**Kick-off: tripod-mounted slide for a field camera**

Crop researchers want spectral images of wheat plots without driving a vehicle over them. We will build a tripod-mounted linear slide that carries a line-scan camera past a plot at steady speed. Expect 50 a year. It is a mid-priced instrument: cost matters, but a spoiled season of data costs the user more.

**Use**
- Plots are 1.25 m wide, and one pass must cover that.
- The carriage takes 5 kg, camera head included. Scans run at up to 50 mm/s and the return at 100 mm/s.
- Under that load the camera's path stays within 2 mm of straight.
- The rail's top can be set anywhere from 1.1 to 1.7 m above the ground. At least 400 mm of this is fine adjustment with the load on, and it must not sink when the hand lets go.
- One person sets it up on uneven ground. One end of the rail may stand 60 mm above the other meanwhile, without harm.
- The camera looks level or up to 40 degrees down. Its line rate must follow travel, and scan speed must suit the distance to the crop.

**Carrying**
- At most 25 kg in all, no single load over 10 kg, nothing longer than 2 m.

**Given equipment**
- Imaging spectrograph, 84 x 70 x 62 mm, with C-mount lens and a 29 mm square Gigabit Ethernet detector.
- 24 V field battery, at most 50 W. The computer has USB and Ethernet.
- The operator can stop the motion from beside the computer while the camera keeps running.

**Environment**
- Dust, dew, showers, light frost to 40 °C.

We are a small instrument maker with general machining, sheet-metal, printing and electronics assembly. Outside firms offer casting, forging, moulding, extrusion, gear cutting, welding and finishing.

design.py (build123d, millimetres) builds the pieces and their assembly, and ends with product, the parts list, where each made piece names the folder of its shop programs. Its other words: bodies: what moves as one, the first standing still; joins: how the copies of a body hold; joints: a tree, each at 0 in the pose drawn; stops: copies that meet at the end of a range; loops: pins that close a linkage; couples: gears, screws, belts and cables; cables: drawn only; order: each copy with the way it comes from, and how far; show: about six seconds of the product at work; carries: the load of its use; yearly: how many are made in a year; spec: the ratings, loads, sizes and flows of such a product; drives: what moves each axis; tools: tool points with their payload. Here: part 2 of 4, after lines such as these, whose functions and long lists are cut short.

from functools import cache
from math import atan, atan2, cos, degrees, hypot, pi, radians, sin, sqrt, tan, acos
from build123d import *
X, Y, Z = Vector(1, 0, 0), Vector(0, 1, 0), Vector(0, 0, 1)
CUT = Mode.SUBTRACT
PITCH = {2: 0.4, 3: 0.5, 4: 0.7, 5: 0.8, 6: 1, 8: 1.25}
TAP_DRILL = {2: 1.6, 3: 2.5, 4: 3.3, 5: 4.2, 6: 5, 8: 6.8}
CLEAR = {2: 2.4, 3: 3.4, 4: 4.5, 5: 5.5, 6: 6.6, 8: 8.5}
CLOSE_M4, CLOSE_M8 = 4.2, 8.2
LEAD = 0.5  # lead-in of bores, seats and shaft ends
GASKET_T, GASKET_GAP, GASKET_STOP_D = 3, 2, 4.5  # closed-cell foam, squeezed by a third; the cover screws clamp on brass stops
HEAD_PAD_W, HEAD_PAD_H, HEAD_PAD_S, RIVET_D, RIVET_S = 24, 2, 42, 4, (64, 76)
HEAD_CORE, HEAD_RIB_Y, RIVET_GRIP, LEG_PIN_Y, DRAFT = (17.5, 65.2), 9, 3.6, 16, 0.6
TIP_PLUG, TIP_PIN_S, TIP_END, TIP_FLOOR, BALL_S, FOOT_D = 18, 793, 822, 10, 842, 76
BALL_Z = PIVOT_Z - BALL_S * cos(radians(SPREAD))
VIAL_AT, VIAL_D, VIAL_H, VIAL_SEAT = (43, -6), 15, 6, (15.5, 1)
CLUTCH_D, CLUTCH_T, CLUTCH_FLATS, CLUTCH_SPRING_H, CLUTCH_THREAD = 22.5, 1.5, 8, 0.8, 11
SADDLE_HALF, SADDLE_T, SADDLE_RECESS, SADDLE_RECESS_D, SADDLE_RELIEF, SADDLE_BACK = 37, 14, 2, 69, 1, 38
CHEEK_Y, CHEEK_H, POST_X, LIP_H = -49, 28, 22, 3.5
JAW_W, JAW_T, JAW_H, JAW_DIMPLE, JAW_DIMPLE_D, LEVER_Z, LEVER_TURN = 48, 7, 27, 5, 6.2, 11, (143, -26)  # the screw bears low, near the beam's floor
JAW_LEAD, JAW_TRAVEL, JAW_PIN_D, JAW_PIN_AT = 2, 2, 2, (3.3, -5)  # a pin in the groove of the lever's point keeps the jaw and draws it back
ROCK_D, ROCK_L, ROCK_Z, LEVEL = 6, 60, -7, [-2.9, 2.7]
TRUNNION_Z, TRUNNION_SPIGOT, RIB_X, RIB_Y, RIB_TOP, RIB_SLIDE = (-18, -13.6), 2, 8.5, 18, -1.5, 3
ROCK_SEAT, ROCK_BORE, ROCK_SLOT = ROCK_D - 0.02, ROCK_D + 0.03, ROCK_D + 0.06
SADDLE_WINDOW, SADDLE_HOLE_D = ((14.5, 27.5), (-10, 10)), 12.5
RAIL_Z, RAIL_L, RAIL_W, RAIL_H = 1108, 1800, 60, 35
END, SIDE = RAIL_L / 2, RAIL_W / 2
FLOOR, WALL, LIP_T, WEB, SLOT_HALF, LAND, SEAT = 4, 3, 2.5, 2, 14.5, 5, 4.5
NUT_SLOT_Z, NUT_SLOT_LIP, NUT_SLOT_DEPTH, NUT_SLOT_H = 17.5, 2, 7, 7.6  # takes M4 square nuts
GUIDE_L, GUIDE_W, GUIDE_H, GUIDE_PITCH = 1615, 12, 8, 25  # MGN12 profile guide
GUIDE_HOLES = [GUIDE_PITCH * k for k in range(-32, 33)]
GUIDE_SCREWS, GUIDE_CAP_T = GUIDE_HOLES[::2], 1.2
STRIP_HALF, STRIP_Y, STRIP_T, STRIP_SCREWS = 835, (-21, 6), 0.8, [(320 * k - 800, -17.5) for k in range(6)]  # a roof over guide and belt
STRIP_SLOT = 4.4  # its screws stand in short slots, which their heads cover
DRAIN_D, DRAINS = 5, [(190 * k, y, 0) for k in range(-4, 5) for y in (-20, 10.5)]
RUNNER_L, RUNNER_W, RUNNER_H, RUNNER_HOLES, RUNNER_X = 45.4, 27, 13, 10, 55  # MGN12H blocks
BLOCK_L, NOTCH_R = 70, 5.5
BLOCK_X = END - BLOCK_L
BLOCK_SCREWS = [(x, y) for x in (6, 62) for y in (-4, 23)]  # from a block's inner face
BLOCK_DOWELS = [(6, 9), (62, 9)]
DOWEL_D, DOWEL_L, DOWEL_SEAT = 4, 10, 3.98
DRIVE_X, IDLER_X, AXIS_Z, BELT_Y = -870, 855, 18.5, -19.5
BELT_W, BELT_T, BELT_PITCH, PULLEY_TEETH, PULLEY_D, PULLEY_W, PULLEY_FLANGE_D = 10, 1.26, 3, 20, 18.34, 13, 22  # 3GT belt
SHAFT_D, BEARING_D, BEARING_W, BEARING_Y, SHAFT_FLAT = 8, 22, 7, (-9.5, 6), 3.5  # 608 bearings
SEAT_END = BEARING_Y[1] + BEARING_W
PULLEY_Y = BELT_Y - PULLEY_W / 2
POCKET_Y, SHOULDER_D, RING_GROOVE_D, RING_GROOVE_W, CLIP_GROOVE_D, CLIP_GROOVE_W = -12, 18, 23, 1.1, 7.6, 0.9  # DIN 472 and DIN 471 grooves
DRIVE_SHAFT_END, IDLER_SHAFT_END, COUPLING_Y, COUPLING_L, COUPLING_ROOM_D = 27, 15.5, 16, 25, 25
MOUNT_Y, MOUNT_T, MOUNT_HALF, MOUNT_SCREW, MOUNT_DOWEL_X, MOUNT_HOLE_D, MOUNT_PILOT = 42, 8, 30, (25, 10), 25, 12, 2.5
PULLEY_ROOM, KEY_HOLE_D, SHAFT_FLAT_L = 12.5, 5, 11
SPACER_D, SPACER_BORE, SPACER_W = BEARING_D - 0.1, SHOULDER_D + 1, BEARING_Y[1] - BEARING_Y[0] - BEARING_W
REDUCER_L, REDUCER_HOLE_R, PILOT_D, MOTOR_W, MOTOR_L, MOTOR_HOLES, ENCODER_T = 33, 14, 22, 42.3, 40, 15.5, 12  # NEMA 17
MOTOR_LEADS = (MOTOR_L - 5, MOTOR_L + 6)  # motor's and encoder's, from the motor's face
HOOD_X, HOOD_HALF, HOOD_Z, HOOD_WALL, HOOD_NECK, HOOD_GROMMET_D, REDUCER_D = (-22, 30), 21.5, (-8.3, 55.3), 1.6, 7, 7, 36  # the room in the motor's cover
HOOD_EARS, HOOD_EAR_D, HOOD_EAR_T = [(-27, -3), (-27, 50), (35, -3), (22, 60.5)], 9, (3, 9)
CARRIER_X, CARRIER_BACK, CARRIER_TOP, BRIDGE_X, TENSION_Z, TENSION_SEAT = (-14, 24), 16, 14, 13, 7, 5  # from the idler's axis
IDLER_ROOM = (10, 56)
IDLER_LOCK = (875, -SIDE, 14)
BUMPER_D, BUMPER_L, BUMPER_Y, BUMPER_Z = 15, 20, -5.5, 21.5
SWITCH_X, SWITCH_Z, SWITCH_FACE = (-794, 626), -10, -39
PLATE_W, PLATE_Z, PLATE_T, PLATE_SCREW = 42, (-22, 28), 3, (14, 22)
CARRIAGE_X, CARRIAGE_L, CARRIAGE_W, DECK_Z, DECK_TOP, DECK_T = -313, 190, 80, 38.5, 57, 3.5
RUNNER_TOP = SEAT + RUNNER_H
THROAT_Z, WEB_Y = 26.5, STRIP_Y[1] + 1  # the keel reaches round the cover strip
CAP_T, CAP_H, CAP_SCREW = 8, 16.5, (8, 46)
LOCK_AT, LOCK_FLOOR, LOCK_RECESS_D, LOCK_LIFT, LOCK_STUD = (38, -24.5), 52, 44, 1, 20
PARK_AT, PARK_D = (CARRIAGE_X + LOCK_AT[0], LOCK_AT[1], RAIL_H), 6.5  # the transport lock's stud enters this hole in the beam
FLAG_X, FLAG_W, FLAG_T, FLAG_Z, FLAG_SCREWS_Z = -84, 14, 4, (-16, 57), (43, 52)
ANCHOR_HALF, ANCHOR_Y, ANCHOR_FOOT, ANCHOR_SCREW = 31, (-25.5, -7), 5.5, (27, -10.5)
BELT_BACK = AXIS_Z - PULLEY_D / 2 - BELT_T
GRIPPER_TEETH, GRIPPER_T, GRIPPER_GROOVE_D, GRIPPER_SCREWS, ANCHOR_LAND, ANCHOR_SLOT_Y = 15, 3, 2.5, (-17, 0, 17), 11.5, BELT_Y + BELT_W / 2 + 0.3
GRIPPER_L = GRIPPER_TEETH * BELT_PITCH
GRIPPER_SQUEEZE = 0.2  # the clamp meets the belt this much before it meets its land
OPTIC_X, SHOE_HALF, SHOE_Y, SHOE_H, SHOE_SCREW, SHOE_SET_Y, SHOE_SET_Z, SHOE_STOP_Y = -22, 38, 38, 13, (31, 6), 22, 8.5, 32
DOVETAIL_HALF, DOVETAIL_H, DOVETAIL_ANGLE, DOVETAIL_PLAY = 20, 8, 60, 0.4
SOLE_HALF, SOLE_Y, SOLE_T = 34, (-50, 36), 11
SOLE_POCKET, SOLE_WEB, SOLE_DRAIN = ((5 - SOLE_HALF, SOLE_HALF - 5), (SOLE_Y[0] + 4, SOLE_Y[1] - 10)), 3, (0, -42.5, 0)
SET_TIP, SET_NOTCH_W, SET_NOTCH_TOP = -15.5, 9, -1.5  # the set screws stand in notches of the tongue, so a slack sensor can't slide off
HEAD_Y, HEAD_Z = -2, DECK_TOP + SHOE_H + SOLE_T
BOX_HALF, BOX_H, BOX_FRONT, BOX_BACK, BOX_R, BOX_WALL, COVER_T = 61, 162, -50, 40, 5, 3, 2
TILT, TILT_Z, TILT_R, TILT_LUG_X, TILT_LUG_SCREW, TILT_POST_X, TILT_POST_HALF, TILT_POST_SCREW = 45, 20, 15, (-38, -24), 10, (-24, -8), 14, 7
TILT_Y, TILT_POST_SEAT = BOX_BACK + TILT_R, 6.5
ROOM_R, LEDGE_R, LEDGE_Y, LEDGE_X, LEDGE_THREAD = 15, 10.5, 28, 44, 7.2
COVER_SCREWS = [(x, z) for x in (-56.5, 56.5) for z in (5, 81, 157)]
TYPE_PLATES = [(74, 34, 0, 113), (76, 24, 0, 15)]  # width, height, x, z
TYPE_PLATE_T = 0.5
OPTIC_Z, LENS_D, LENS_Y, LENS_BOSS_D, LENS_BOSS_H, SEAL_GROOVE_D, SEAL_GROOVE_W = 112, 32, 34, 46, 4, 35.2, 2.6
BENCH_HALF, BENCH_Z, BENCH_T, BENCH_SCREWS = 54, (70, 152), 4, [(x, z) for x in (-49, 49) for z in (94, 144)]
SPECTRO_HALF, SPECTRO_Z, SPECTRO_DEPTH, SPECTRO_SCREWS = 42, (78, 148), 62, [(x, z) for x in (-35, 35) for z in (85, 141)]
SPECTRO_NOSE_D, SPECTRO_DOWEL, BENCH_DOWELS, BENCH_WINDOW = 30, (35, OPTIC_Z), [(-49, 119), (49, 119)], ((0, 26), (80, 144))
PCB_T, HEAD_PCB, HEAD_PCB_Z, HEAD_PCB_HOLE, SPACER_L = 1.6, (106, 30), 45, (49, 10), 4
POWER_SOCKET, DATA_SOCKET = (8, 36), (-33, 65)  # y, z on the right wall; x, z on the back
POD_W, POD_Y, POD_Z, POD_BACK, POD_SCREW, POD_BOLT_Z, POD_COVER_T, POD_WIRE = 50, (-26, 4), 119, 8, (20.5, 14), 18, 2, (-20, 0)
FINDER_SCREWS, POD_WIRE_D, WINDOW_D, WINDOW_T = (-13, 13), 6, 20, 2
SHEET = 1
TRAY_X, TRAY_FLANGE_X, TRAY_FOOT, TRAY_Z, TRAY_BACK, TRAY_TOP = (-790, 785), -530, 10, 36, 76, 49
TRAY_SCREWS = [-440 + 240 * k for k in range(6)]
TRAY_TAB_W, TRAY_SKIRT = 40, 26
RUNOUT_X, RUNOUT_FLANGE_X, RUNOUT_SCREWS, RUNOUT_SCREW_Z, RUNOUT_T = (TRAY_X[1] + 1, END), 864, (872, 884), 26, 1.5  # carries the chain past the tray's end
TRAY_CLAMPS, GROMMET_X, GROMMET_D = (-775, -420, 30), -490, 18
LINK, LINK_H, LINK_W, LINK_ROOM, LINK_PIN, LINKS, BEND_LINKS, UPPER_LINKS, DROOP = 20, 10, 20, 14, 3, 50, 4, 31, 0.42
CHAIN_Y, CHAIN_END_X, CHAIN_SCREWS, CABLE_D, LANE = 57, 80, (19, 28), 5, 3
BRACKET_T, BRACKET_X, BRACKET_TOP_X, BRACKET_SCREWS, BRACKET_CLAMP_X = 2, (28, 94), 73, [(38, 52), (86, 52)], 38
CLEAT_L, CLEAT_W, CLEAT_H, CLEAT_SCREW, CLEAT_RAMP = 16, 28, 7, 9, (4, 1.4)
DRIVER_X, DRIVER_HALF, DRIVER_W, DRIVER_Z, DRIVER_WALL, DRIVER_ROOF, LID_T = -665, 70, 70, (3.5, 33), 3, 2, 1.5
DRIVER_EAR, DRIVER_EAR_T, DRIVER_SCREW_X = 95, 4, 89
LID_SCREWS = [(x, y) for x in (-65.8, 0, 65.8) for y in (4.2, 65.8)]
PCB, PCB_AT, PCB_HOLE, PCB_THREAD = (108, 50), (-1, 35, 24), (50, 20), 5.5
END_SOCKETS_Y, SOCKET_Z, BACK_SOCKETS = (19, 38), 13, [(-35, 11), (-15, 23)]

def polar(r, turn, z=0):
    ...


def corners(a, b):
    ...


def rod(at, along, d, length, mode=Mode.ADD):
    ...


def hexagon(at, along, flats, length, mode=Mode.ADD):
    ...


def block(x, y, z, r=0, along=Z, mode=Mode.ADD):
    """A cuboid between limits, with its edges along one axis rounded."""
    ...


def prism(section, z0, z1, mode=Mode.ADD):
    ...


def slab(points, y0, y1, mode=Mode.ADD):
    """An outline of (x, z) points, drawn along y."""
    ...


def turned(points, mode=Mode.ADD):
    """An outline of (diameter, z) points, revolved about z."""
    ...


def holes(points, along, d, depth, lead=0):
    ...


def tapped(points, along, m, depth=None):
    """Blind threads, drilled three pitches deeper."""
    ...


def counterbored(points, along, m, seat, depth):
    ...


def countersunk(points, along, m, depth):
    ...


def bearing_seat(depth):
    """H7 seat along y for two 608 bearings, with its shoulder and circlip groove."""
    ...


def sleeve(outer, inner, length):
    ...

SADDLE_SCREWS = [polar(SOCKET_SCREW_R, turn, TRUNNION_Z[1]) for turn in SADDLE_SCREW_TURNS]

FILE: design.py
@cache
def make_saddle():
    along = (-SADDLE_HALF, SADDLE_HALF)
    with BuildPart() as saddle:
        block(along, (CHEEK_Y, SADDLE_BACK), (-SADDLE_T, CHEEK_H), 3)
        block(along, (-SIDE - 1, SIDE), (0, CHEEK_H), mode=CUT)
        block((-SADDLE_HALF, POST_X), (SIDE, SADDLE_BACK), (LIP_H, CHEEK_H), mode=CUT)  # room for the motor mount
        block((-JAW_W / 2 - 4, JAW_W / 2 + 4), (-SIDE - JAW_T - JAW_TRAVEL, 0), (0, CHEEK_H), 3.2, mode=CUT)
        block(along, (-4, 4), (-SADDLE_RELIEF, 0), mode=CUT)  # clears the guide screws' tips
        holes([(0, 0, -SADDLE_T)], Z, SADDLE_RECESS_D, SADDLE_RECESS, LEAD)
        block((-RIB_X - RIB_SLIDE, RIB_X + RIB_SLIDE), (-RIB_Y - 0.1, RIB_Y + 0.1), (-SADDLE_T, 0), 3.2, mode=CUT)
        for side in (-1, 1):
            block([side * x for x in SADDLE_WINDOW[0]], SADDLE_WINDOW[1], (-SADDLE_T, 0), 3.2, mode=CUT)
        holes([(at.X, at.Y, 0) for at in SADDLE_SCREWS], -Z, SADDLE_HOLE_D, SADDLE_T)
        holes([(0, SADDLE_BACK, ROCK_Z)], -Y, ROCK_SEAT, SADDLE_BACK + ROCK_L / 2 + 1)
        holes([(0, CHEEK_Y, LEVER_Z)], Y, 8, -CHEEK_Y - SIDE)
    return saddle.part


@cache
def make_saddle_jaw():
    with BuildPart() as jaw:
        block((-JAW_W / 2, JAW_W / 2), (-JAW_T, 0), (0, JAW_H))
        chamfer(jaw.edges().filter_by(Axis.X).sort_by_distance((0, 0, JAW_H))[0], JAW_LEAD)
        holes([(0, -JAW_T, LEVER_Z)], Y, JAW_DIMPLE_D, JAW_DIMPLE)
        holes([(*JAW_PIN_AT, 0)], Z, JAW_PIN_D, JAW_H)
    return jaw.part


# ---------------------------------------------------------------- rail


@cache
def beam_section():
    low = (Align.MIN, Align.MIN)
    inside, high, slot_back = SIDE - WALL, RAIL_H - LIP_T - FLOOR, SIDE - NUT_SLOT_DEPTH
    with BuildSketch() as section:
        Rectangle(RAIL_W, RAIL_H, align=(Align.CENTER, Align.MIN))
        with Locations((-inside, FLOOR)):  # belt gallery
            Rectangle(inside + POCKET_Y + 2, high, align=low, mode=CUT)
        with Locations((-SLOT_HALF, LAND)):  # carriage slot
            Rectangle(2 * SLOT_HALF, RAIL_H, align=low, mode=CUT)
        cell, back, step = SLOT_HALF + WEB, SIDE - WEB, NUT_SLOT_H / 2 + WEB  # closed cell against twist
        Polygon((cell, FLOOR), (back, FLOOR), (back, NUT_SLOT_Z - step), (slot_back - WEB, NUT_SLOT_Z - step), (slot_back - WEB, NUT_SLOT_Z + step),
                (back, NUT_SLOT_Z + step), (back, FLOOR + high), (cell, FLOOR + high), align=None, mode=CUT)
        with Locations((slot_back, NUT_SLOT_Z)):
            Rectangle(NUT_SLOT_DEPTH - NUT_SLOT_LIP, NUT_SLOT_H, align=(Align.MIN, Align.CENTER), mode=CUT)
            Rectangle(NUT_SLOT_DEPTH, CLEAR[4], align=(Align.MIN, Align.CENTER), mode=CUT)
        fillet(section.vertices(), 0.4)
    return section.sketch


def at_both_ends(pattern):
    return [(side * (BLOCK_X + x), y, 0) for side in (-1, 1) for x, y in pattern]


PLATE_SCREWS = [(x + side * PLATE_SCREW[0], -SIDE, PLATE_SCREW[1]) for x in SWITCH_X for side in (-1, 1)]


@cache
def make_beam():
    with BuildPart() as beam:
        extrude(Plane.YZ * beam_section(), END, both=True)
        block((-END, END), (-GUIDE_W / 2 - 1, GUIDE_W / 2), (SEAT, LAND), mode=CUT)  # the guide lies against the rear shoulder
        for side in (-1, 1):  # floor and front wall run on along the end blocks
            block((side * BLOCK_X, side * (END + 10)), (WALL - SIDE, SIDE + 10), (FLOOR, RAIL_H), NOTCH_R, mode=CUT)
        holes([(x, 0, 0) for x in GUIDE_SCREWS], Z, 3, SEAT)  # match-drilled through the guide that stays with this beam, so they follow its pitch
        countersunk(at_both_ends(BLOCK_SCREWS), Z, 5, FLOOR)
        holes(at_both_ends(BLOCK_DOWELS), Z, DOWEL_SEAT, FLOOR)
        holes(PLATE_SCREWS, Y, 3, WALL)
        holes([IDLER_LOCK], Y, 4, WALL)
        holes([(x, y, RAIL_H) for x, y in STRIP_SCREWS], -Z, 3, LIP_T)
        holes([PARK_AT], -Z, PARK_D, LIP_T + 1.5)
        holes(DRAINS, Z, DRAIN_D, LAND)
    return beam.part


@cache
def make_cover_strip():
    with BuildPart() as strip:
        block((-STRIP_HALF, STRIP_HALF), STRIP_Y, (0, STRIP_T), 2)
        with BuildSketch():
            with Locations(*STRIP_SCREWS):
                SlotOverall(STRIP_SLOT, CLEAR[3])
        extrude(amount=STRIP_T, mode=CUT)
    return strip.part


def end_block(face, side):
    """What both end blocks share; the origin lies on the pulley's axis, the inner face at x = face."""
    low, high, front = FLOOR - AXIS_Z, RAIL_H - AXIS_Z, WALL - SIDE + 0.2
    with BuildSketch(Plane.XY.offset(low)) as outline:
        with Locations((face + side * BLOCK_L / 2, (front + SIDE) / 2)):
            Rectangle(BLOCK_L, SIDE - front)
        fillet(outline.vertices().sort_by_distance((face, front, 0))[0], 6)
    extrude(outline.sketch, high - low)
    tapped([(face + side * x, y, low) for x, y in BLOCK_SCREWS], Z, 5)
    holes([(face + side * x, y, low) for x, y in BLOCK_DOWELS], Z, DOWEL_D + 0.02, 8)
    holes([(face, BUMPER_Y, BUMPER_Z - AXIS_Z)], X * side, 4, IDLER_ROOM[0])


MOUNT_SCREWS = [(x, z + 1) for x, z in corners(*MOUNT_SCREW)]
MOUNT_DOWELS = [(side * MOUNT_DOWEL_X, 1) for side in (-1, 1)]
KEY_HOLES = [((-MOUNT_HALF, COUPLING_Y + 4, 6), X, MOUNT_HALF), ((6, COUPLING_Y + COUPLING_L - 4, FLOOR - AXIS_Z), Z, AXIS_Z - FLOOR)]
REDUCER_SCREWS = [polar(REDUCER_HOLE_R, turn) for turn in range(45, 360, 90)]


@cache
def make_drive_block():
    face = -BLOCK_X - DRIVE_X
    with BuildPart() as drive:
        end_block(face, -1)
        holes([(face, BUMPER_Y, BUMPER_Z - AXIS_Z)], -X, TAP_DRILL[4], IDLER_ROOM[0] + 3 * PITCH[4])
        block((-MOUNT_HALF, MOUNT_HALF), (SIDE, MOUNT_Y), (FLOOR - AXIS_Z, RAIL_H - AXIS_Z))
        block((-PULLEY_ROOM, face + 15), (-SIDE, POCKET_Y), (-PULLEY_ROOM, PULLEY_ROOM), 12, Y, CUT)  # pulley and belt
        bearing_seat(COUPLING_Y - 1)
        holes([(0, MOUNT_Y, 0)], -Y, COUPLING_ROOM_D, MOUNT_Y - COUPLING_Y + 1, LEAD)
        for at, along, depth in KEY_HOLES:  # to the coupling's clamp screws; the first is plugged, the second drains the room
            holes([at], along, KEY_HOLE_D, depth)
        tapped([(x, MOUNT_Y, z) for x, z in MOUNT_SCREWS], -Y, 4)
        holes([(x, MOUNT_Y, z) for x, z in MOUNT_DOWELS], -Y, DOWEL_SEAT, 7)
    return drive.part


@cache
def make_motor_plate():
    with BuildPart() as plate:
        block((-MOUNT_HALF, MOUNT_HALF), (0, MOUNT_T), (FLOOR - AXIS_Z, RAIL_H - AXIS_Z), 1, Y)
        holes([(0, MOUNT_T, 0)], -Y, PILOT_D + 0.05, MOUNT_PILOT, LEAD)
        holes([(0, 0, 0)], Y, MOUNT_HOLE_D, MOUNT_T)
        counterbored([(p.X, 0, p.Y) for p in REDUCER_SCREWS], Y, 3, 3.5, MOUNT_T)
        holes([(x, 0, z) for x, z in MOUNT_SCREWS], Y, CLEAR[4], MOUNT_T)
        holes([(x, 0, z) for x, z in MOUNT_DOWELS], Y, DOWEL_D + 0.02, MOUNT_T)
    return plate.part


def hood_half(side, ear):
    """Half of the shell round motor and encoder; +y is down. Its neck grips an O-ring on the reducer, and the seam is laid in silicone."""
    (x0, x1), (z0, z1), half = HOOD_X, HOOD_Z, HOOD_HALF + HOOD_WALL
    block((x0 - HOOD_WALL, x1 + HOOD_WALL), (-half, half), (z0 - HOOD_WALL, z1 + HOOD_WALL), 4 + HOOD_WALL)
    rod((0, 0, z0), -Z, REDUCER_D + 7, HOOD_NECK)
    block(HOOD_X, (-HOOD_HALF, HOOD_HALF), HOOD_Z, 4, mode=CUT)
    holes([(0, 0, z0)], -Z, REDUCER_D + 0.06, HOOD_NECK)
    holes([(0, 0, z0 - (HOOD_NECK - SEAL_GROOVE_W) / 2)], -Z, REDUCER_D + 3.2, SEAL_GROOVE_W)
    holes([(x1, 0, z) for z in MOTOR_LEADS], X, HOOD_GROMMET_D, HOOD_WALL)
    split(bisect_by=Plane.ZX, keep=Keep.TOP if side > 0 else Keep.BOTTOM)
    for x, z in HOOD_EARS:
        rod((x, 0, z), Y * side, HOOD_EAR_D, ear)


@cache
def make_motor_hood():
    with BuildPart() as hood:
        hood_half(-1, HOOD_EAR_T[1])
        holes([(x, 0, z) for x, z in HOOD_EARS], -Y, 2.3, HOOD_EAR_T[1] - 1.5)
    return hood.part


@cache
def make_motor_pan():
    with BuildPart() as pan:
        hood_half(1, HOOD_EAR_T[0])
        holes([(x, 0, z) for x, z in HOOD_EARS], Y, CLEAR[3], HOOD_EAR_T[0])
        holes([(HOOD_X[1] - 6, HOOD_HALF, MOTOR_L / 2)], Y, 2, HOOD_WALL)  # lets dew out
    return pan.part


@cache
def make_idler_block():
    face = BLOCK_X - IDLER_X
    with BuildPart() as idler:
        end_block(face, 1)
        block([face + x for x in IDLER_ROOM], (-SIDE, CARRIER_BACK + 0.2), (-RAIL_H, CARRIER_TOP + 0.2), 5.5, Y, CUT)
        block((face - 10, face + 30), (-SIDE, POCKET_Y), (-RAIL_H, CARRIER_TOP + 0.2), mode=CUT)  # belt
        counterbored([(face + BLOCK_L, BELT_Y, z) for z in (-TENSION_Z, TENSION_Z)], -X, 4, TENSION_SEAT, BLOCK_L - IDLER_ROOM[1] + 2)
        tapped([(x - IDLER_X, SIDE, RUNOUT_SCREW_Z - AXIS_Z) for x in RUNOUT_SCREWS], -Y, 3)
    return idler.part


@cache
def make_idler_carrier():
    with BuildPart() as carrier:
        block(CARRIER_X, (WALL - SIDE + 0.2, CARRIER_BACK), (FLOOR - AXIS_Z, CARRIER_TOP), 6, Y)
        block((CARRIER_X[0], BRIDGE_X), (-SIDE, POCKET_Y), (-RAIL_H, RAIL_H), mode=CUT)
        bearing_seat(CARRIER_BACK)
        holes([(BRIDGE_X, BELT_Y, z) for z in (-TENSION_Z, TENSION_Z)], X, 4, CARRIER_X[1] - BRIDGE_X)
    return carrier.part


def shaft_outline(end):
    journal = SHAFT_D + 0.006
    return [(SHAFT_D - 1, PULLEY_Y), (SHAFT_D - 0.02, PULLEY_Y + LEAD), (SHAFT_D - 0.02, PULLEY_Y + PULLEY_W), (11, PULLEY_Y + PULLEY_W), (11, BEARING_Y[0]),
            (journal, BEARING_Y[0]), (journal, end - LEAD), (journal - 1, end)]


def pulley_shaft(end):
    with BuildPart() as shaft:  # k5 journals
        turned([(0, PULLEY_Y), *shaft_outline(end), (0, end)])
        with Locations((0, 0, SEAT_END)):
            add(sleeve(SHAFT_D + 1, CLIP_GROOVE_D, CLIP_GROOVE_W), mode=CUT)
        block((SHAFT_FLAT, SHAFT_D), (-SHAFT_D, SHAFT_D), (PULLEY_Y, PULLEY_Y + SHAFT_FLAT_L), mode=CUT)
    return shaft.part


@cache
def make_drive_shaft():
    return pulley_shaft(DRIVE_SHAFT_END)


@cache
def make_idler_shaft():
    return pulley_shaft(IDLER_SHAFT_END)


def make_bearing_spacer():
    return sleeve(SPACER_D, SPACER_BORE, SPACER_W)


@cache
def make_switch_plate():
    with BuildPart() as plate:
        block((-PLATE_W / 2, PLATE_W / 2), (-PLATE_T, 0), PLATE_Z, 2, Y)
        holes([(0, 0, SWITCH_Z)], -Y, 12.4, PLATE_T)  # M12 x 1 proximity switch
        holes([(side * PLATE_SCREW[0], 0, PLATE_SCREW[1]) for side in (-1, 1)], -Y, CLEAR[3], PLATE_T)
    return plate.part


def chain_headings(upper):
    """Each link's direction from +x toward +z, with so many links in the upper run, which droops."""
    bend = [180 * (k + 1) / (BEND_LINKS + 1) for k in range(BEND_LINKS)]
    return [0] * (LINKS - BEND_LINKS - upper) + bend + [180 + DROOP * ((upper - 1) / 2 - k) for k in range(upper)]


HEADINGS = chain_headings(UPPER_LINKS)
CHAIN_PINS = [Vector(CARRIAGE_X + CHAIN_END_X - sum(LINK * cos(radians(a)) for a in HEADINGS), CHAIN_Y, TRAY_Z + LINK_H / 2)]
for heading in HEADINGS:
    CHAIN_PINS.append(CHAIN_PINS[-1] + Vector(cos(radians(heading)), 0, sin(radians(heading))) * LINK)
SHELF_Z = CHAIN_PINS[-1].Z - LINK_H / 2
TRAY_NUTS = [(CHAIN_PINS[0].X - x, CHAIN_Y) for x in CHAIN_SCREWS] + [(x, CHAIN_Y + y) for x in TRAY_CLAMPS for y in (-CLEAT_SCREW, CLEAT_SCREW)]
SHELF_NUTS = [(CHAIN_END_X - x, CHAIN_Y) for x in CHAIN_SCREWS] + [(BRACKET_CLAMP_X, CHAIN_Y + y) for y in (-CLEAT_SCREW, CLEAT_SCREW)]
CLINCH_D = 4.2


def bent_strip(path, t, x):
    """Sheet along a path of (y, z) points that runs up, back and up again; the metal lies on its right."""
    inner = [(y + t, z - t * (0 < k < len(path) - 1)) for k, (y, z) in enumerate(path)]
    if len(path) % 2:
        inner[-1] = (path[-1][0], path[-1][1] - t)
    with BuildSketch(Plane.YZ.offset(x[0])) as section:
        Polygon(*inner, *path[::-1], align=None)
        for k in range(1, len(path) - 1):
            for (y, z), outside in ((path[k], k % 2), (inner[k], 1 - k % 2)):
                fillet(section.vertices().sort_by_distance((y, z, 0))[0], t * (1 + outside))
    extrude(section.sketch, x[1] - x[0], dir=X)


TRAY_PATH = [(SIDE, TRAY_FOOT), (SIDE, TRAY_Z), (TRAY_BACK, TRAY_Z), (TRAY_BACK, TRAY_TOP)]
BRACKET_PATH = [(CARRIAGE_W / 2, DECK_Z + 8), (CARRIAGE_W / 2, SHELF_Z), (CHAIN_Y + 16, SHELF_Z)]
TRAY_SETBACK = 3 * SHEET
TRAY_NOTCHES = [(a + TRAY_TAB_W / 2, b - TRAY_TAB_W / 2) for a, b in zip(TRAY_SCREWS, TRAY_SCREWS[1:])]


@cache
def make_cable_tray():
    with BuildPart() as tray:
        bent_strip(TRAY_PATH, SHEET, TRAY_X)
        block((TRAY_X[0], TRAY_FLANGE_X), (SIDE, SIDE + TRAY_SETBACK), (0, TRAY_Z), mode=CUT)  # clears the driver box
        for x in TRAY_NOTCHES:  # the flange is full height only at its screws
            block(x, (SIDE, SIDE + SHEET), (0, TRAY_SKIRT), mode=CUT)
        holes([(x, SIDE, NUT_SLOT_Z) for x in TRAY_SCREWS], Y, CLEAR[4], SHEET)
        holes([(x, y, TRAY_Z) for x, y in TRAY_NUTS], -Z, CLINCH_D, SHEET)
        holes([(GROMMET_X, CHAIN_Y, TRAY_Z)], -Z, GROMMET_D, SHEET)
    return tray.part


RUNOUT_PATH = [(SIDE, RUNOUT_SCREW_Z - 6), (SIDE, TRAY_Z), (CHAIN_Y + LINK_W / 2 + 3, TRAY_Z)]


@cache
def make_chain_shelf():
    with BuildPart() as shelf:
        bent_strip(RUNOUT_PATH, RUNOUT_T, RUNOUT_X)
        block((RUNOUT_X[0], RUNOUT_FLANGE_X), (SIDE, SIDE + 3 * RUNOUT_T), (0, TRAY_Z), mode=CUT)
        holes([(x, SIDE, RUNOUT_SCREW_Z) for x in RUNOUT_SCREWS], Y, CLEAR[3], RUNOUT_T)
    return shelf.part


BRACKET_SLOPE = [(BRACKET_X[1], DECK_TOP), (BRACKET_TOP_X, SHELF_Z - 10)]


@cache
def make_chain_bracket():
    with BuildPart() as bracket:
        bent_strip(BRACKET_PATH, BRACKET_T, BRACKET_X)
        slab([*BRACKET_SLOPE, (BRACKET_TOP_X, SHELF_Z), (BRACKET_X[1], SHELF_Z)], CARRIAGE_W / 2, TRAY_BACK, CUT)
        holes([(x, CARRIAGE_W / 2, z) for x, z in BRACKET_SCREWS], Y, CLEAR[4], BRACKET_T)
        holes([(x, y, SHELF_Z) for x, y in SHELF_NUTS], -Z, CLINCH_D, BRACKET_T)
    return bracket.part

@cache
def make_cable_clamp():
    half, (run, rise) = CLEAT_L / 2, CLEAT_RAMP
    with BuildPart() as clamp:  # squeezes both cables by 0.3; the chain's sagging run glides over its ramps and sunk screws
        slab([(-half, 0), (half, 0), (half, CLEAT_H - rise), (half - run, CLEAT_H), (run - half, CLEAT_H), (-half, CLEAT_H - rise)], -CLEAT_W / 2, CLEAT_W / 2)
        block((-CLEAT_L, CLEAT_L), (-LANE - CABLE_D / 2, LANE + CABLE_D / 2), (-CABLE_D, CABLE_D - 0.3), CABLE_D / 2, X, CUT)
        countersunk([(0, y, CLEAT_H) for y in (-CLEAT_SCREW, CLEAT_SCREW)], -Z, 3, CLEAT_H)
    return clamp.part


PCB_SCREWS = [(PCB_AT[0] + x, PCB_AT[1] + y, PCB_AT[2]) for x, y in corners(*PCB_HOLE)]
DRIVER_OUTSIDE = ((-DRIVER_HALF, DRIVER_HALF), (0, DRIVER_W))
SUPPLY_PORT = ((-DRIVER_HALF, END_SOCKETS_Y[1], SOCKET_Z), -X)
PORTS = {"left limit": ((-DRIVER_HALF, END_SOCKETS_Y[0], SOCKET_Z), -X), "right limit": ((DRIVER_HALF, END_SOCKETS_Y[0], SOCKET_Z), X), "sensor": ((DRIVER_HALF, END_SOCKETS_Y[1], SOCKET_Z), X),
         "motor": ((BACK_SOCKETS[0][0], DRIVER_W, BACK_SOCKETS[0][1]), Y), "encoder": ((BACK_SOCKETS[1][0], DRIVER_W, BACK_SOCKETS[1][1]), Y)}


@cache
def driver_room():
    with BuildSketch() as room:
        with Locations((0, DRIVER_W / 2)):
            RectangleRounded(2 * (DRIVER_HALF - DRIVER_WALL), DRIVER_W - 2 * DRIVER_WALL, ROOM_R)
        with Locations([Pos(at) * Rot(0, 0, turn) for at, turn in zip(LID_SCREWS[2:4], (-90, 90))]):
            Circle(4.5, mode=CUT)
        fillet(room.vertices().filter_by(lambda v: abs(v.X) < 5 and abs(v.Y - DRIVER_W / 2) > DRIVER_W / 2 - DRIVER_WALL - 0.1), 3.2)
    return room.sketch


@cache
def make_driver_box():
    ceiling = DRIVER_Z[1] - DRIVER_ROOF
    with BuildPart() as box:  # opens downward
        with BuildSketch(Plane.XY.offset(DRIVER_Z[0])) as outline:
            Rectangle(2 * DRIVER_HALF, DRIVER_W, align=(Align.CENTER, Align.MIN))
            Rectangle(2 * DRIVER_EAR, DRIVER_EAR_T, align=(Align.CENTER, Align.MIN))
            fillet(outline.vertices().filter_by(lambda v: abs(v.X) < DRIVER_EAR - 1 and v.Y < DRIVER_W / 2), 5.5)
            fillet(outline.vertices().group_by(Axis.Y)[-1], 4)
        extrude(amount=DRIVER_Z[1] - DRIVER_Z[0])
        prism(driver_room(), 0, ceiling, CUT)
        for at in PCB_SCREWS:
            rod(at, Z, 7, ceiling - PCB_AT[2])
        tapped(PCB_SCREWS, Z, 3, PCB_THREAD)
        tapped([(x, y, DRIVER_Z[0]) for x, y in LID_SCREWS], Z, 3)
        holes([(x, 0, NUT_SLOT_Z) for x in (-DRIVER_SCREW_X, DRIVER_SCREW_X)], Y, CLEAR[4], DRIVER_EAR_T)
        holes([SUPPLY_PORT[0]], X, 12, DRIVER_WALL)  # M12 x 1
        for at, out in PORTS.values():  # M8 x 0.5
            holes([at], -out, 8, DRIVER_WALL + 1)
    return box.part


@cache
def make_driver_lid():
    with BuildPart() as lid:
        block(*DRIVER_OUTSIDE, (0, LID_T), 4)
        holes([(x, y, 0) for x, y in LID_SCREWS], Z, CLEAR[3], LID_T)
    return lid.part


@cache
def make_driver_gasket():
    with BuildPart() as gasket:
        block(*DRIVER_OUTSIDE, (0, GASKET_T), 4)
        prism(driver_room(), 0, GASKET_T, CUT)
        holes([(x, y, 0) for x, y in LID_SCREWS], Z, GASKET_STOP_D, GASKET_T)
    return gasket.part


def bare_board(size, hole):
    with BuildPart() as board:
        block((-size[0] / 2, size[0] / 2), (-size[1] / 2, size[1] / 2), (0, PCB_T))
        holes([(x, y, 0) for x, y in corners(*hole)], Z, 3.2, PCB_T)
    return board.part


@cache
def make_driver_board():
    return bare_board(PCB, PCB_HOLE)


@cache
def make_sensor_board():
    return bare_board(HEAD_PCB, HEAD_PCB_HOLE)


# ---------------------------------------------------------------- carriage and sensor head

FRONT_SCREWS, REAR_SCREWS = ([(x + dx, y) for x, dx in corners(RUNNER_X, RUNNER_HOLES)] for y in (-RUNNER_HOLES, RUNNER_HOLES))
ANCHOR_SCREWS = [(side * ANCHOR_SCREW[0], ANCHOR_SCREW[1]) for side in (-1, 1)]
RUNNER_SEAT = RUNNER_TOP + 27
CAP_SCREWS = [(side * CAP_SCREW[0], CAP_SCREW[1]) for side in (-1, 1)]


@cache
def make_carriage():
    half, side, keel = CARRIAGE_L / 2, CARRIAGE_W / 2, RUNNER_W / 2
    with BuildPart() as carriage:
        block((-half, half), (-side, side), (DECK_Z, DECK_TOP))
        block((-half, half), (-keel, keel), (RUNNER_TOP, DECK_Z))
        block((-half, half), (-keel, WEB_Y), (THROAT_Z, DECK_Z), mode=CUT)
        for x, way in (((-79, 13), -1), ((63, 91), -1), ((-91, 32), 1), ((44, 80), 1)):  # hollow underneath
            block(x, (way * (keel + 1.5), way * (side - 2.5)), (DECK_Z, DECK_TOP - DECK_T), 5.5, mode=CUT)
        for x, y in (((-88, -71), -10), ((-39, 39), -5), ((71, 88), -10)):
            block(x, (y, WEB_Y), (RUNNER_TOP, DECK_Z + 3), 5.5, mode=CUT)
        holes([(*LOCK_AT, LOCK_FLOOR)], Z, LOCK_RECESS_D, DECK_TOP)
        holes([(*LOCK_AT, DECK_Z)], Z, 6, DECK_TOP)
        counterbored([(x, y, DECK_TOP) for x, y in REAR_SCREWS], -Z, 3, DECK_TOP - RUNNER_SEAT, DECK_TOP)
        counterbored([(x, y, DECK_TOP) for x, y in FRONT_SCREWS + ANCHOR_SCREWS], -Z, 3, DECK_TOP - THROAT_Z, DECK_TOP)
        tapped([(OPTIC_X + x, y, DECK_TOP) for x, y in corners(*SHOE_SCREW)], -Z, 5)
        holes([(OPTIC_X + x, 0, DECK_TOP) for x in (-12, 12)], -Z, DOWEL_SEAT, 8)
        tapped([(FLAG_X, -side, z) for z in FLAG_SCREWS_Z], Y, 3)
        tapped([(x, side, z) for x, z in BRACKET_SCREWS], -Y, 4)
        for way in (-1, 1):
            tapped([(way * half, y, z) for y, z in CAP_SCREWS], X * -way, 3)
    return carriage.part


@cache
def make_carriage_cap():
    with BuildPart() as cap:
        block((0, CAP_T), (-CARRIAGE_W / 2, CARRIAGE_W / 2), (DECK_Z, DECK_Z + CAP_H), 2, X)
        counterbored([(CAP_T, y, z) for y, z in CAP_SCREWS], -X, 3, CAP_T / 2, CAP_T)
    return cap.part


@cache
def make_limit_flag():
    with BuildPart() as flag:
        block((-FLAG_W / 2, FLAG_W / 2), (-FLAG_T, 0), FLAG_Z, 2, Y)
        holes([(0, 0, z) for z in FLAG_SCREWS_Z], -Y, CLEAR[3], FLAG_T)
    return flag.part


@cache
def make_belt_anchor():
    with BuildPart() as anchor:  # a bed for both belt ends, a land for their clamp and two posts
        block((-ANCHOR_HALF, ANCHOR_HALF), ANCHOR_Y, (ANCHOR_FOOT, RUNNER_TOP))
        block((-ANCHOR_HALF, ANCHOR_HALF), (ANCHOR_Y[0], ANCHOR_SLOT_Y), (BELT_BACK, RUNNER_TOP), mode=CUT)
        block((-GRIPPER_L / 2 - 0.1, GRIPPER_L / 2 + 0.1), ANCHOR_Y, (ANCHOR_LAND, RUNNER_TOP), mode=CUT)
        holes([(x, ANCHOR_SCREW[1], RUNNER_TOP) for x in (-ANCHOR_SCREW[0], *GRIPPER_SCREWS, ANCHOR_SCREW[0])], -Z, 3, RUNNER_TOP - ANCHOR_FOOT)
    return anchor.part


GRIPPER_GROOVES = [BELT_PITCH * k - GRIPPER_L / 2 for k in range(GRIPPER_TEETH + 1)]


@cache
def make_belt_clamp():
    along, face = (-GRIPPER_L / 2, GRIPPER_L / 2), BELT_BACK + BELT_T - GRIPPER_SQUEEZE
    with BuildPart() as clamp:  # its grooves take seven 3GT teeth of each belt end, and it ends in the middle of a groove
        block(along, (BELT_Y - BELT_W / 2, ANCHOR_Y[1]), (ANCHOR_LAND, ANCHOR_LAND + GRIPPER_T))
        block(along, (BELT_Y - BELT_W / 2, BELT_Y + BELT_W / 2), (face, ANCHOR_LAND))
        holes([(x, BELT_Y - BELT_W / 2, face) for x in GRIPPER_GROOVES], Y, GRIPPER_GROOVE_D, BELT_W)
        holes([(x, ANCHOR_SCREW[1], ANCHOR_LAND) for x in GRIPPER_SCREWS], Z, CLEAR[3], GRIPPER_T)
    return clamp.part


FLANK = DOVETAIL_H / tan(radians(DOVETAIL_ANGLE))
GROOVE_Z = SHOE_H - DOVETAIL_H
POST_SCREWS = [(sum(TILT_POST_X) / 2 - OPTIC_X, HEAD_Y + TILT_Y + y) for y in (-TILT_POST_SCREW, TILT_POST_SCREW)]
LUG_SCREWS = [(sum(TILT_LUG_X) / 2, z) for z in (-TILT_LUG_SCREW, TILT_LUG_SCREW)]


@cache
def make_dovetail_base():
    with BuildPart() as base:
        block((-SHOE_HALF, SHOE_HALF), (-SHOE_Y, SHOE_Y), (0, SHOE_H), 3)
        slab([(-DOVETAIL_HALF, GROOVE_Z), (DOVETAIL_HALF, GROOVE_Z), (DOVETAIL_HALF - FLANK, SHOE_H), (FLANK - DOVETAIL_HALF, SHOE_H)], -SHOE_Y, SHOE_Y, CUT)
        counterbored([(x, y, SHOE_H) for x, y in corners(*SHOE_SCREW)], -Z, 5, 5.5, SHOE_H)
        holes([(x, 0, 0) for x in (-12, 12)], Z, DOWEL_D + 0.02, GROOVE_Z)
        holes([(0, SHOE_STOP_Y, 0)], Z, DOWEL_SEAT, GROOVE_Z)
        holes([(-SHOE_HALF, y, SHOE_SET_Z) for y in (-SHOE_SET_Y, SHOE_SET_Y)], X, 4, SHOE_HALF)
    return base.part


@cache
def make_sensor_foot():
    left, toe, tail = DOVETAIL_PLAY - DOVETAIL_HALF, FLANK / DOVETAIL_H, [x - OPTIC_X for x in TILT_POST_X]
    with BuildPart() as foot:
        block((-SOLE_HALF, SOLE_HALF), SOLE_Y, (0, SOLE_T), 3)
        block((tail[0] - 2, tail[1] + 2), (0, HEAD_Y + TILT_Y + TILT_POST_HALF), (0, SOLE_T), 2)  # carries the tilt post
        fillet(foot.edges().filter_by(Axis.Z).sort_by_distance((sum(tail) / 2, SOLE_Y[1], SOLE_T / 2))[:2], 7.5)
        slab([(left + toe, 1 - DOVETAIL_H), (DOVETAIL_HALF - toe, 1 - DOVETAIL_H), (DOVETAIL_HALF - FLANK, 0), (left + FLANK, 0)], -SHOE_Y, SHOE_STOP_Y - DOWEL_D / 2)
        for y in (-SHOE_SET_Y, SHOE_SET_Y):
            block((-SOLE_HALF, SET_TIP), (y - SET_NOTCH_W / 2, y + SET_NOTCH_W / 2), (-DOVETAIL_H, SET_NOTCH_TOP), 2.5, mode=CUT)
        counterbored([(x, y, 0) for x, y in POST_SCREWS], Z, 5, TILT_POST_SEAT, SOLE_T)
        block(*SOLE_POCKET, (SOLE_WEB, SOLE_T), 5.5, mode=CUT)
        holes([SOLE_DRAIN], Z, DRAIN_D, SOLE_WEB)
    return foot.part


@cache
def make_tilt_post():
    """Origin on the hinge's axis."""

    def stop(run):
        """A point of the face that the box's back lies against at full tilt."""
        return run * sin(radians(TILT)) - TILT_R * cos(radians(TILT)), run * cos(radians(TILT)) + TILT_R * sin(radians(TILT))

    with BuildPart() as post:
        with BuildSketch(Plane.YZ.offset(TILT_POST_X[0])):
            Polygon((-TILT_POST_HALF, -TILT_Z), (TILT_POST_HALF, -TILT_Z), (TILT_POST_HALF, 10), stop(17), stop(4), (-TILT_POST_HALF, 2), align=None)
        extrude(amount=TILT_POST_X[1] - TILT_POST_X[0], dir=X)
        holes([(TILT_POST_X[0], 0, 0)], X, 8, TILT_POST_X[1] - TILT_POST_X[0])
        tapped([(sum(TILT_POST_X) / 2, y, -TILT_Z) for y in (-TILT_POST_SCREW, TILT_POST_SCREW)], Z, 5)
    return post.part


@cache
def make_tilt_lug():
    """Origin on the hinge's axis."""
    width = TILT_LUG_X[1] - TILT_LUG_X[0]
    with BuildPart() as lug:
        block(TILT_LUG_X, (-TILT_R, 0), (-TILT_R, TILT_R))
        rod((TILT_LUG_X[0], 0, 0), X, 2 * TILT_R, width)
        holes([(TILT_LUG_X[0], 0, 0)], X, CLOSE_M8, width, LEAD)
        tapped([(x, -TILT_R, z) for x, z in LUG_SCREWS], Y, 5)
    return lug.part


def sensor_outline(y):
    block((-BOX_HALF, BOX_HALF), y, (0, BOX_H), BOX_R, Y)


def sensor_room(y):
    """Two chambers, with a rib on each side between them for the middle cover screws."""
    wide = (BOX_WALL - BOX_HALF, BOX_HALF - BOX_WALL)
    for z in ((BOX_WALL, BOX_H / 2 - 2.5), (BOX_H / 2 + 2.5, BOX_H - BOX_WALL)):
        block(wide, y, z, ROOM_R, Y, CUT)
    block((wide[0] + 5, wide[1] - 5), y, (BOX_H / 4, 3 * BOX_H / 4), mode=CUT)


HEAD_PCB_SCREWS = [(x, HEAD_PCB_Z + z) for x, z in corners(*HEAD_PCB_HOLE)]
POD_BOLTS = [(POD_Y[1] - POD_BACK / 2, z) for z in (-POD_BOLT_Z, POD_BOLT_Z)]


@cache
def make_sensor_housing():
    inside = BOX_BACK - BOX_WALL
    with BuildPart() as housing:
        sensor_outline((BOX_FRONT, BOX_BACK))
        rod((OPTIC_X, BOX_BACK, OPTIC_Z), Y, LENS_BOSS_D, LENS_BOSS_H)
        sensor_room((BOX_FRONT, LEDGE_Y))
        block((-LEDGE_X, LEDGE_X), (LEDGE_Y, inside), (BOX_WALL, BOX_H - BOX_WALL), LEDGE_R, Y, CUT)
        holes([(OPTIC_X, BOX_BACK + LENS_BOSS_H, OPTIC_Z)], -Y, LENS_D + 0.4, LENS_BOSS_H + BOX_WALL, LEAD)
        holes([(OPTIC_X, BOX_BACK - SEAL_GROOVE_W / 2, OPTIC_Z)], Y, SEAL_GROOVE_D, SEAL_GROOVE_W)
        tapped([(x, BOX_FRONT, z) for x, z in COVER_SCREWS], Y, 3, 8)
        tapped([(x, LEDGE_Y, z) for x, z in BENCH_SCREWS], Y, 4, LEDGE_THREAD)
        tapped([(x, LEDGE_Y, z) for x, z in HEAD_PCB_SCREWS], Y, 3, LEDGE_THREAD)
        holes([(x, LEDGE_Y, z) for x, z in BENCH_DOWELS], Y, DOWEL_SEAT, LEDGE_THREAD)
        holes([(x, BOX_BACK, TILT_Z + z) for x, z in LUG_SCREWS], -Y, CLEAR[5], BOX_WALL)  # these and the pod's screws are set in sealant
        holes([(BOX_HALF, y, POD_Z + z) for y, z in POD_BOLTS], -X, 3, BOX_WALL)
        holes([(BOX_HALF, POD_WIRE[0], POD_Z + POD_WIRE[1])], -X, POD_WIRE_D, BOX_WALL)
        holes([(BOX_HALF, *POWER_SOCKET)], -X, 8, BOX_WALL)  # M8 x 0.5
        holes([(DATA_SOCKET[0], BOX_BACK, DATA_SOCKET[1])], -Y, 12, BOX_WALL)  # M12 x 1
    return housing.part


@cache
def make_sensor_cover():
    with BuildPart() as cover:
        sensor_outline((-COVER_T, 0))
        holes([(x, 0, z) for x, z in COVER_SCREWS], -Y, CLEAR[3], COVER_T)
    return cover.part


@cache
def make_sensor_gasket():
    with BuildPart() as gasket:
        sensor_outline((-GASKET_T, 0))
        sensor_room((-GASKET_T, 0))
        holes([(x, 0, z) for x, z in COVER_SCREWS], -Y, GASKET_STOP_D, GASKET_T)
    return gasket.part


def blank_plate(width, height):
    with BuildPart() as plate:
        block((-width / 2, width / 2), (-TYPE_PLATE_T, 0), (-height / 2, height / 2), 1.5, Y)
    return plate.part


@cache
def make_type_plate():
    return blank_plate(*TYPE_PLATES[0][:2])


@cache
def make_rating_plate():
    return blank_plate(*TYPE_PLATES[1][:2])


@cache
def make_optical_plate():
    with BuildPart() as plate:
        block((-BENCH_HALF, BENCH_HALF), (-BENCH_T, 0), (BOX_H / 2 + 7, BENCH_Z[1]), 4, Y)
        block((-LEDGE_X, LEDGE_X), (-BENCH_T, 0), BENCH_Z, 4, Y)
        block(BENCH_WINDOW[0], (-BENCH_T, 0), BENCH_WINDOW[1], 4, Y, CUT)
        holes([(OPTIC_X, 0, OPTIC_Z)], -Y, SPECTRO_NOSE_D + 0.05, BENCH_T)
        holes([(SPECTRO_DOWEL[0], 0, SPECTRO_DOWEL[1])], -Y, DOWEL_SEAT, BENCH_T)
        holes([(x, 0, z) for x, z in BENCH_DOWELS], -Y, DOWEL_D + 0.02, BENCH_T)
        holes([(x, 0, z) for x, z in BENCH_SCREWS + SPECTRO_SCREWS], -Y, CLEAR[4], BENCH_T)
    return plate.part


def pod_room(y):
    block((-16, 16), y, (-22, 22), 5.5, Y, CUT)


@cache
def make_finder_pod():
    half, floor = POD_W / 2, POD_Y[1] - POD_BACK
    with BuildPart() as pod:
        block((-half, half), POD_Y, (-half, half), 2, Y)
        pod_room((POD_Y[0], floor))
        holes([(0, floor, 0)], Y, WINDOW_D - 3, POD_BACK)
        holes([(0, POD_Y[1], 0)], -Y, WINDOW_D + 0.2, WINDOW_T)
        tapped([(x, POD_Y[0], z) for x, z in corners(*POD_SCREW)], Y, 3)
        tapped([(0, floor, z) for z in FINDER_SCREWS], Y, 2)
        counterbored([(half, y, z) for y, z in POD_BOLTS], -X, 3, half - 1, POD_W)
        holes([(-half, *POD_WIRE)], X, POD_WIRE_D, half)
    return pod.part


@cache
def make_pod_gasket():
    with BuildPart() as gasket:
        block((-POD_W / 2, POD_W / 2), (-GASKET_T, 0), (-POD_W / 2, POD_W / 2), 2, Y)
        pod_room((-GASKET_T, 0))
        holes([(x, 0, z) for x, z in corners(*POD_SCREW)], -Y, GASKET_STOP_D, GASKET_T)
    return gasket.part


@cache
def make_pod_cover():
    with BuildPart() as cover:
        block((-POD_W / 2, POD_W / 2), (-POD_COVER_T, 0), (-POD_W / 2, POD_W / 2), 2, Y)
        holes([(x, 0, z) for x, z in corners(*POD_SCREW)], -Y, CLEAR[3], POD_COVER_T)
    return cover.part


# ---------------------------------------------------------------- bought parts

KEY = {2: 1.5, 3: 2.5, 4: 3, 5: 4, 6: 5}
SMALL_KEY = {3: 2, 4: 2.5, 5: 3}


def shank(m, length):
    return [(0, -length), (0.77 * m, -length), (m, 0.12 * m - length)]


@cache
def cap_screw(m, length):
    head = {2: 3.8, 3: 5.5, 4: 7, 5: 8.5, 6: 10}[m]
    with BuildPart() as screw:
        turned([*shank(m, length), (m, 0), (head, 0), (head, 0.9 * m), (0.9 * head, m), (0, m)])
        hexagon((0, 0, m), -Z, KEY[m], 0.55 * m, CUT)
    return screw.part


@cache
def button_screw(m, length):
    with BuildPart() as screw:
        with BuildSketch(Plane.XZ):
            with BuildLine():
                Polyline((0.39 * m, 0.55 * m), (0, 0.55 * m), *[(d / 2, z) for d, z in shank(m, length)], (m / 2, 0), (0.95 * m, 0), (0.95 * m, 0.08 * m))
                ThreePointArc((0.95 * m, 0.08 * m), (0.72 * m, 0.37 * m), (0.39 * m, 0.55 * m))
            make_face()
        revolve()
        hexagon((0, 0, 0.55 * m), -Z, SMALL_KEY[m], 0.33 * m, CUT)
    return screw.part


@cache
def flat_screw(m, length):
    with BuildPart() as screw:
        turned([*shank(m, length), (m, -0.62 * m), (2.24 * m, 0), (0, 0)])
        hexagon((0, 0, 0), -Z, SMALL_KEY[m], 0.44 * m, CUT)
    return screw.part


@cache
def set_screw(m, length):
    with BuildPart() as screw:
        turned([*shank(m, length), (m, 0), (0, 0)])
        hexagon((0, 0, 0), -Z, m / 2, 0.39 * length, CUT)
    return screw.part


@cache
def tapping_screw(d, length):
    with BuildPart() as screw:
        turned([(0, -length), (0.2 * d, -length), (d, 0.8 * d - length), (d, 0), (1.9 * d, 0), (1.9 * d, 0.48 * d), (1.24 * d, 0.83 * d), (0, 0.83 * d)])
        for x, y in ((0.5 * d, 0.1 * d), (0.1 * d, 0.5 * d)):
            block((-x, x), (-y, y), (0.4 * d, d), mode=CUT)
    return screw.part


@cache
def nut(m, flats, height, collar=0):
    with BuildPart() as piece:
        hexagon((0, 0, 0), Z, flats, height)
        if collar:
            turned([(0, height), (0.94 * flats, height), (0.8 * flats, height + collar), (0, height + collar)])
        holes([(0, 0, 0)], Z, m, height + collar)
    return piece.part


@cache
def square_nut():
    with BuildPart() as piece:
        block((-3.5, 3.5), (-3.5, 3.5), (0, 3.2))
        holes([(0, 0, 0)], Z, 4, 3.2)
    return piece.part


@cache
def clinch_nut():
    with BuildPart() as piece:
        turned([(3, -0.9), (CLINCH_D, -0.9), (CLINCH_D, 0), (6.3, 0), (6.3, 1.5), (3, 1.5)])
    return piece.part


@cache
def pin(d, length, bore=0):
    with BuildPart() as piece:
        turned([(bore, 0), (0.8 * d, 0), (d, 0.1 * d), (d, length - 0.1 * d), (0.8 * d, length), (bore, length)])
    return piece.part


@cache
def circlip(outer, inner, t, gap):
    with BuildPart() as piece:
        add(sleeve(outer, inner, t))
        block((0, outer), (-gap / 2, gap / 2), (0, t), mode=CUT)
    return piece.part


@cache
def disc_spring():
    with BuildPart() as piece:  # 1.4 high when free
        turned([(CLUTCH_D, 0), (CLUTCH_D, 0.6), (12, CLUTCH_SPRING_H), (11.2, CLUTCH_SPRING_H), (11.2, CLUTCH_SPRING_H - 0.6), (CLUTCH_D - 0.8, 0)])
    return piece.part


@cache
def blind_rivet():
    with BuildPart() as piece:  # as set
        turned([(2, -RIVET_GRIP - 2.5), (4.5, -RIVET_GRIP - 2.5), (5.6, -RIVET_GRIP - 1), (5.6, -RIVET_GRIP), (RIVET_D, -RIVET_GRIP), (RIVET_D, 0), (8, 0), (7.4, 0.6), (4.5, 1.3), (2, 1.3)])
    return piece.part


@cache
def bubble_level():
    with BuildPart() as piece:
        turned([(0, 0), (VIAL_D, 0), (VIAL_D, VIAL_H - 0.5), (VIAL_D - 1, VIAL_H), (VIAL_D - 3, VIAL_H), (VIAL_D - 3, VIAL_H - 0.5), (0, VIAL_H - 0.5)])
    return piece.part


@cache
def bearing_ring(outer, inner):
    with BuildPart() as piece:
        add(sleeve(outer, inner, BEARING_W))
        chamfer(piece.edges().filter_by(GeomType.CIRCLE), 0.3)
    return piece.part


@cache
def knob(d, stud, neck, high, m=6):
    """A round knob on a stud, with its origin at the stud's tip."""
    with BuildPart() as piece:
        rod((0, 0, stud + neck), Z, d, high)
        fillet(piece.edges().filter_by(GeomType.CIRCLE), 0.3 * high)
        holes([polar(d / 2 + 0.8, turn, stud + neck) for turn in range(10, 360, 20)], Z, 3, high)
        rod((0, 0, 0), Z, m, stud + neck)
        if neck:
            rod((0, 0, stud), Z, 14, neck)
    return piece.part


@cache
def star_knob():
    with BuildPart() as piece:
        with BuildSketch(Plane.XY.offset(24)) as star:
            Circle(18)
            with PolarLocations(19, 6, 30):
                Circle(6, mode=CUT)
            fillet(star.vertices().filter_by(lambda v: abs(v.Y) > 1), 2)
        extrude(amount=14)
        turned([(0, -34), (8, -34), (8, 0), (13, 0), (13, 18), (20, 24), (0, 24)])
    return piece.part


@cache
def clamp_lever():
    """An adjustable lever on an M8 stud, with its origin at the grooved thrust point."""
    with BuildPart() as piece:
        turned([(0, 0), (5, 0), (6, 0.5), (6, 1.8), (4.4, 1.8), (4.4, 4.2), (6, 4.2), (6, 5.5), (8, 5.5), (8, 20), (12, 20), (12, 27), (15, 27), (15, 42), (12, 44), (10, 44), (10, 43), (0, 43)])
        for x, z, wide, thick in ((3, 35, 11, 11), (54, 53, 13, 7)):
            with BuildSketch(Plane.YZ.offset(x)):
                with Locations((0, z)):
                    RectangleRounded(wide, thick, 3)
        loft()
    return piece.part


@cache
def lever_screw():
    """The head of the screw that keeps the lever's handle on its stud; origin as the lever's."""
    with BuildPart() as piece:
        turned([(0, 43), (9.5, 43), (9.5, 45), (7, 46), (0, 46)])
        hexagon((0, 0, 46), -Z, 3, 2, CUT)
    return piece.part


@cache
def foot_stud():
    reach = BALL_S - TIP_END
    with BuildPart() as piece:
        Sphere(7)
        rod((0, 0, 0), Z, 7, reach)
        hexagon((0, 0, reach), -Z, 13, 5)
        rod((0, 0, reach), Z, 8, 20)
    return piece.part


@cache
def foot_pad():
    with BuildPart() as piece:
        with BuildSketch(Plane.XZ) as outline:
            Polygon((0, -BALL_Z), (FOOT_D / 2, -BALL_Z), (FOOT_D / 2, 8 - BALL_Z), (12, -2), (10, 3), (0, 3), align=None)
            fillet(outline.vertices().sort_by_distance((FOOT_D / 2, 0, 0))[0], 5)
        revolve()
        Sphere(7.05, mode=CUT)
    return piece.part


def guide_section(play, length, mode=Mode.ADD):
    half = GUIDE_W / 2 + play
    flank = [(half, 0), (half, 4.5), (half - 1, 5.5), (half, 6.5), (half, GUIDE_H + play)]
    with BuildSketch(Plane.YZ) as section:
        Polygon(*flank, *[(-y, z) for y, z in flank[::-1]], align=None)
    extrude(section.sketch, length / 2, both=True, mode=mode)


@cache
def guide_rail():
    with BuildPart() as piece:
        guide_section(0, GUIDE_L)
        with Locations((0, 0, GUIDE_H)):
            with GridLocations(GUIDE_PITCH, 0, len(GUIDE_HOLES), 1):
                CounterBoreHole(1.75, 3, 4.5, GUIDE_H)
    return piece.part


@cache
def guide_block():
    with BuildPart() as piece:
        block((-RUNNER_L / 2, RUNNER_L / 2), (-13, 13), (3, RUNNER_H - 0.5))
        block((-16.2, 16.2), (-RUNNER_W / 2, RUNNER_W / 2), (3, RUNNER_H))
        guide_section(0.03, RUNNER_L, CUT)
        holes([(x, y, RUNNER_H) for x, y in corners(RUNNER_HOLES, RUNNER_HOLES)], -Z, 3, 3.5)
    return piece.part


@cache
def pulley():
    with BuildPart() as piece:
        with BuildSketch():
            Circle(PULLEY_D / 2)
            with PolarLocations(PULLEY_D / 2 - 0.15, PULLEY_TEETH):
                Circle(1, mode=CUT)
        extrude(amount=PULLEY_W)
        for z in (0, PULLEY_W - 1):
            rod((0, 0, z), Z, PULLEY_FLANGE_D, 1)
        holes([(0, 0, PULLEY_W)], -Z, SHAFT_D, PULLEY_W, LEAD)
        holes([(0, 0, PULLEY_W / 2)], X, 4, PULLEY_D)
    return piece.part


@cache
def belt():
    with BuildPart() as piece:
        with BuildSketch(Plane.XZ):
            SlotCenterToCenter(IDLER_X - DRIVE_X, PULLEY_D + 2 * BELT_T)
            SlotCenterToCenter(IDLER_X - DRIVE_X, PULLEY_D, mode=CUT)
        extrude(amount=BELT_W / 2, both=True)
    return piece.part


@cache
def coupling():
    with BuildPart() as piece:
        turned([(SHAFT_D + 0.02, 0), (20, 0), (20, 8), (19, 8), (19, COUPLING_L - 8), (20, COUPLING_L - 8), (20, COUPLING_L), (SHAFT_D + 0.02, COUPLING_L)])
    return piece.part


def nema_square(z0, z1):
    with BuildSketch(Plane.XY.offset(z0)) as outline:
        Rectangle(MOTOR_W, MOTOR_W)
        chamfer(outline.vertices(), 4)
    extrude(outline.sketch, z1 - z0)


MOTOR_SCREWS = corners(MOTOR_HOLES, MOTOR_HOLES)
ENCODER_SCREWS = [(0, -16), (0, 16)]


@cache
def reducer_housing():
    with BuildPart() as piece:
        turned([(0, -2), (PILOT_D, -2), (PILOT_D, 0), (REDUCER_D, 0), (REDUCER_D, REDUCER_L - 5), (0, REDUCER_L - 5)])
        nema_square(REDUCER_L - 5, REDUCER_L)
        turned([(0, -2), (SHAFT_D + 0.06, -2), (SHAFT_D + 0.06, 12), (28, 12), (28, REDUCER_L - 5), (PILOT_D + 0.05, REDUCER_L - 5), (PILOT_D + 0.05, REDUCER_L), (0, REDUCER_L)], CUT)
        holes(REDUCER_SCREWS, Z, 3, 7)
        holes([(x, y, REDUCER_L) for x, y in MOTOR_SCREWS], -Z, CLEAR[3], 5)
    return piece.part


@cache
def reducer_carrier():
    with BuildPart() as piece:
        turned([(0, -20), (SHAFT_D - 1, -20), (SHAFT_D, LEAD - 20), (SHAFT_D, 12.1), (27, 12.1), (27, 27.9), (8.2, 27.9), (8.2, 16), (0, 16)])
    return piece.part


@cache
def motor_stator():
    with BuildPart() as piece:
        nema_square(0, MOTOR_L)
        rod((0, 0, 0), -Z, PILOT_D, 2)
        block((MOTOR_W / 2, MOTOR_W / 2 + 6), (-8, 8), (MOTOR_L - 9, MOTOR_L - 1))  # keyed socket
        holes([(0, 0, -2)], Z, 5.06, MOTOR_L + 2)
        holes([(0, 0, 8)], Z, 26, MOTOR_L - 16)
        holes([(x, y, 0) for x, y in MOTOR_SCREWS], Z, 3, 4.5)
        holes([(x, y, MOTOR_L) for x, y in ENCODER_SCREWS], -Z, 3, 5)
    return piece.part


@cache
def motor_rotor():
    with BuildPart() as piece:
        rod((0, 0, -16), Z, 5, MOTOR_L + 24)
        rod((0, 0, 8.1), Z, 25.6, MOTOR_L - 16.2)
    return piece.part


@cache
def encoder():
    with BuildPart() as piece:
        block((-15, 15), (-20, 20), (0, ENCODER_T), 5)
        block((15, 24), (-7, 7), (3, 9))  # keyed socket
        holes([(0, 0, 0)], Z, 24, ENCODER_T - 2)
        holes([(x, y, 0) for x, y in ENCODER_SCREWS], Z, CLEAR[3], ENCODER_T)
    return piece.part


@cache
def bumper():
    with BuildPart() as piece:
        turned([(0, -8), (4, -8), (4, 0), (BUMPER_D, 0), (BUMPER_D, BUMPER_L - 2), (BUMPER_D - 4, BUMPER_L), (0, BUMPER_L)])
    return piece.part
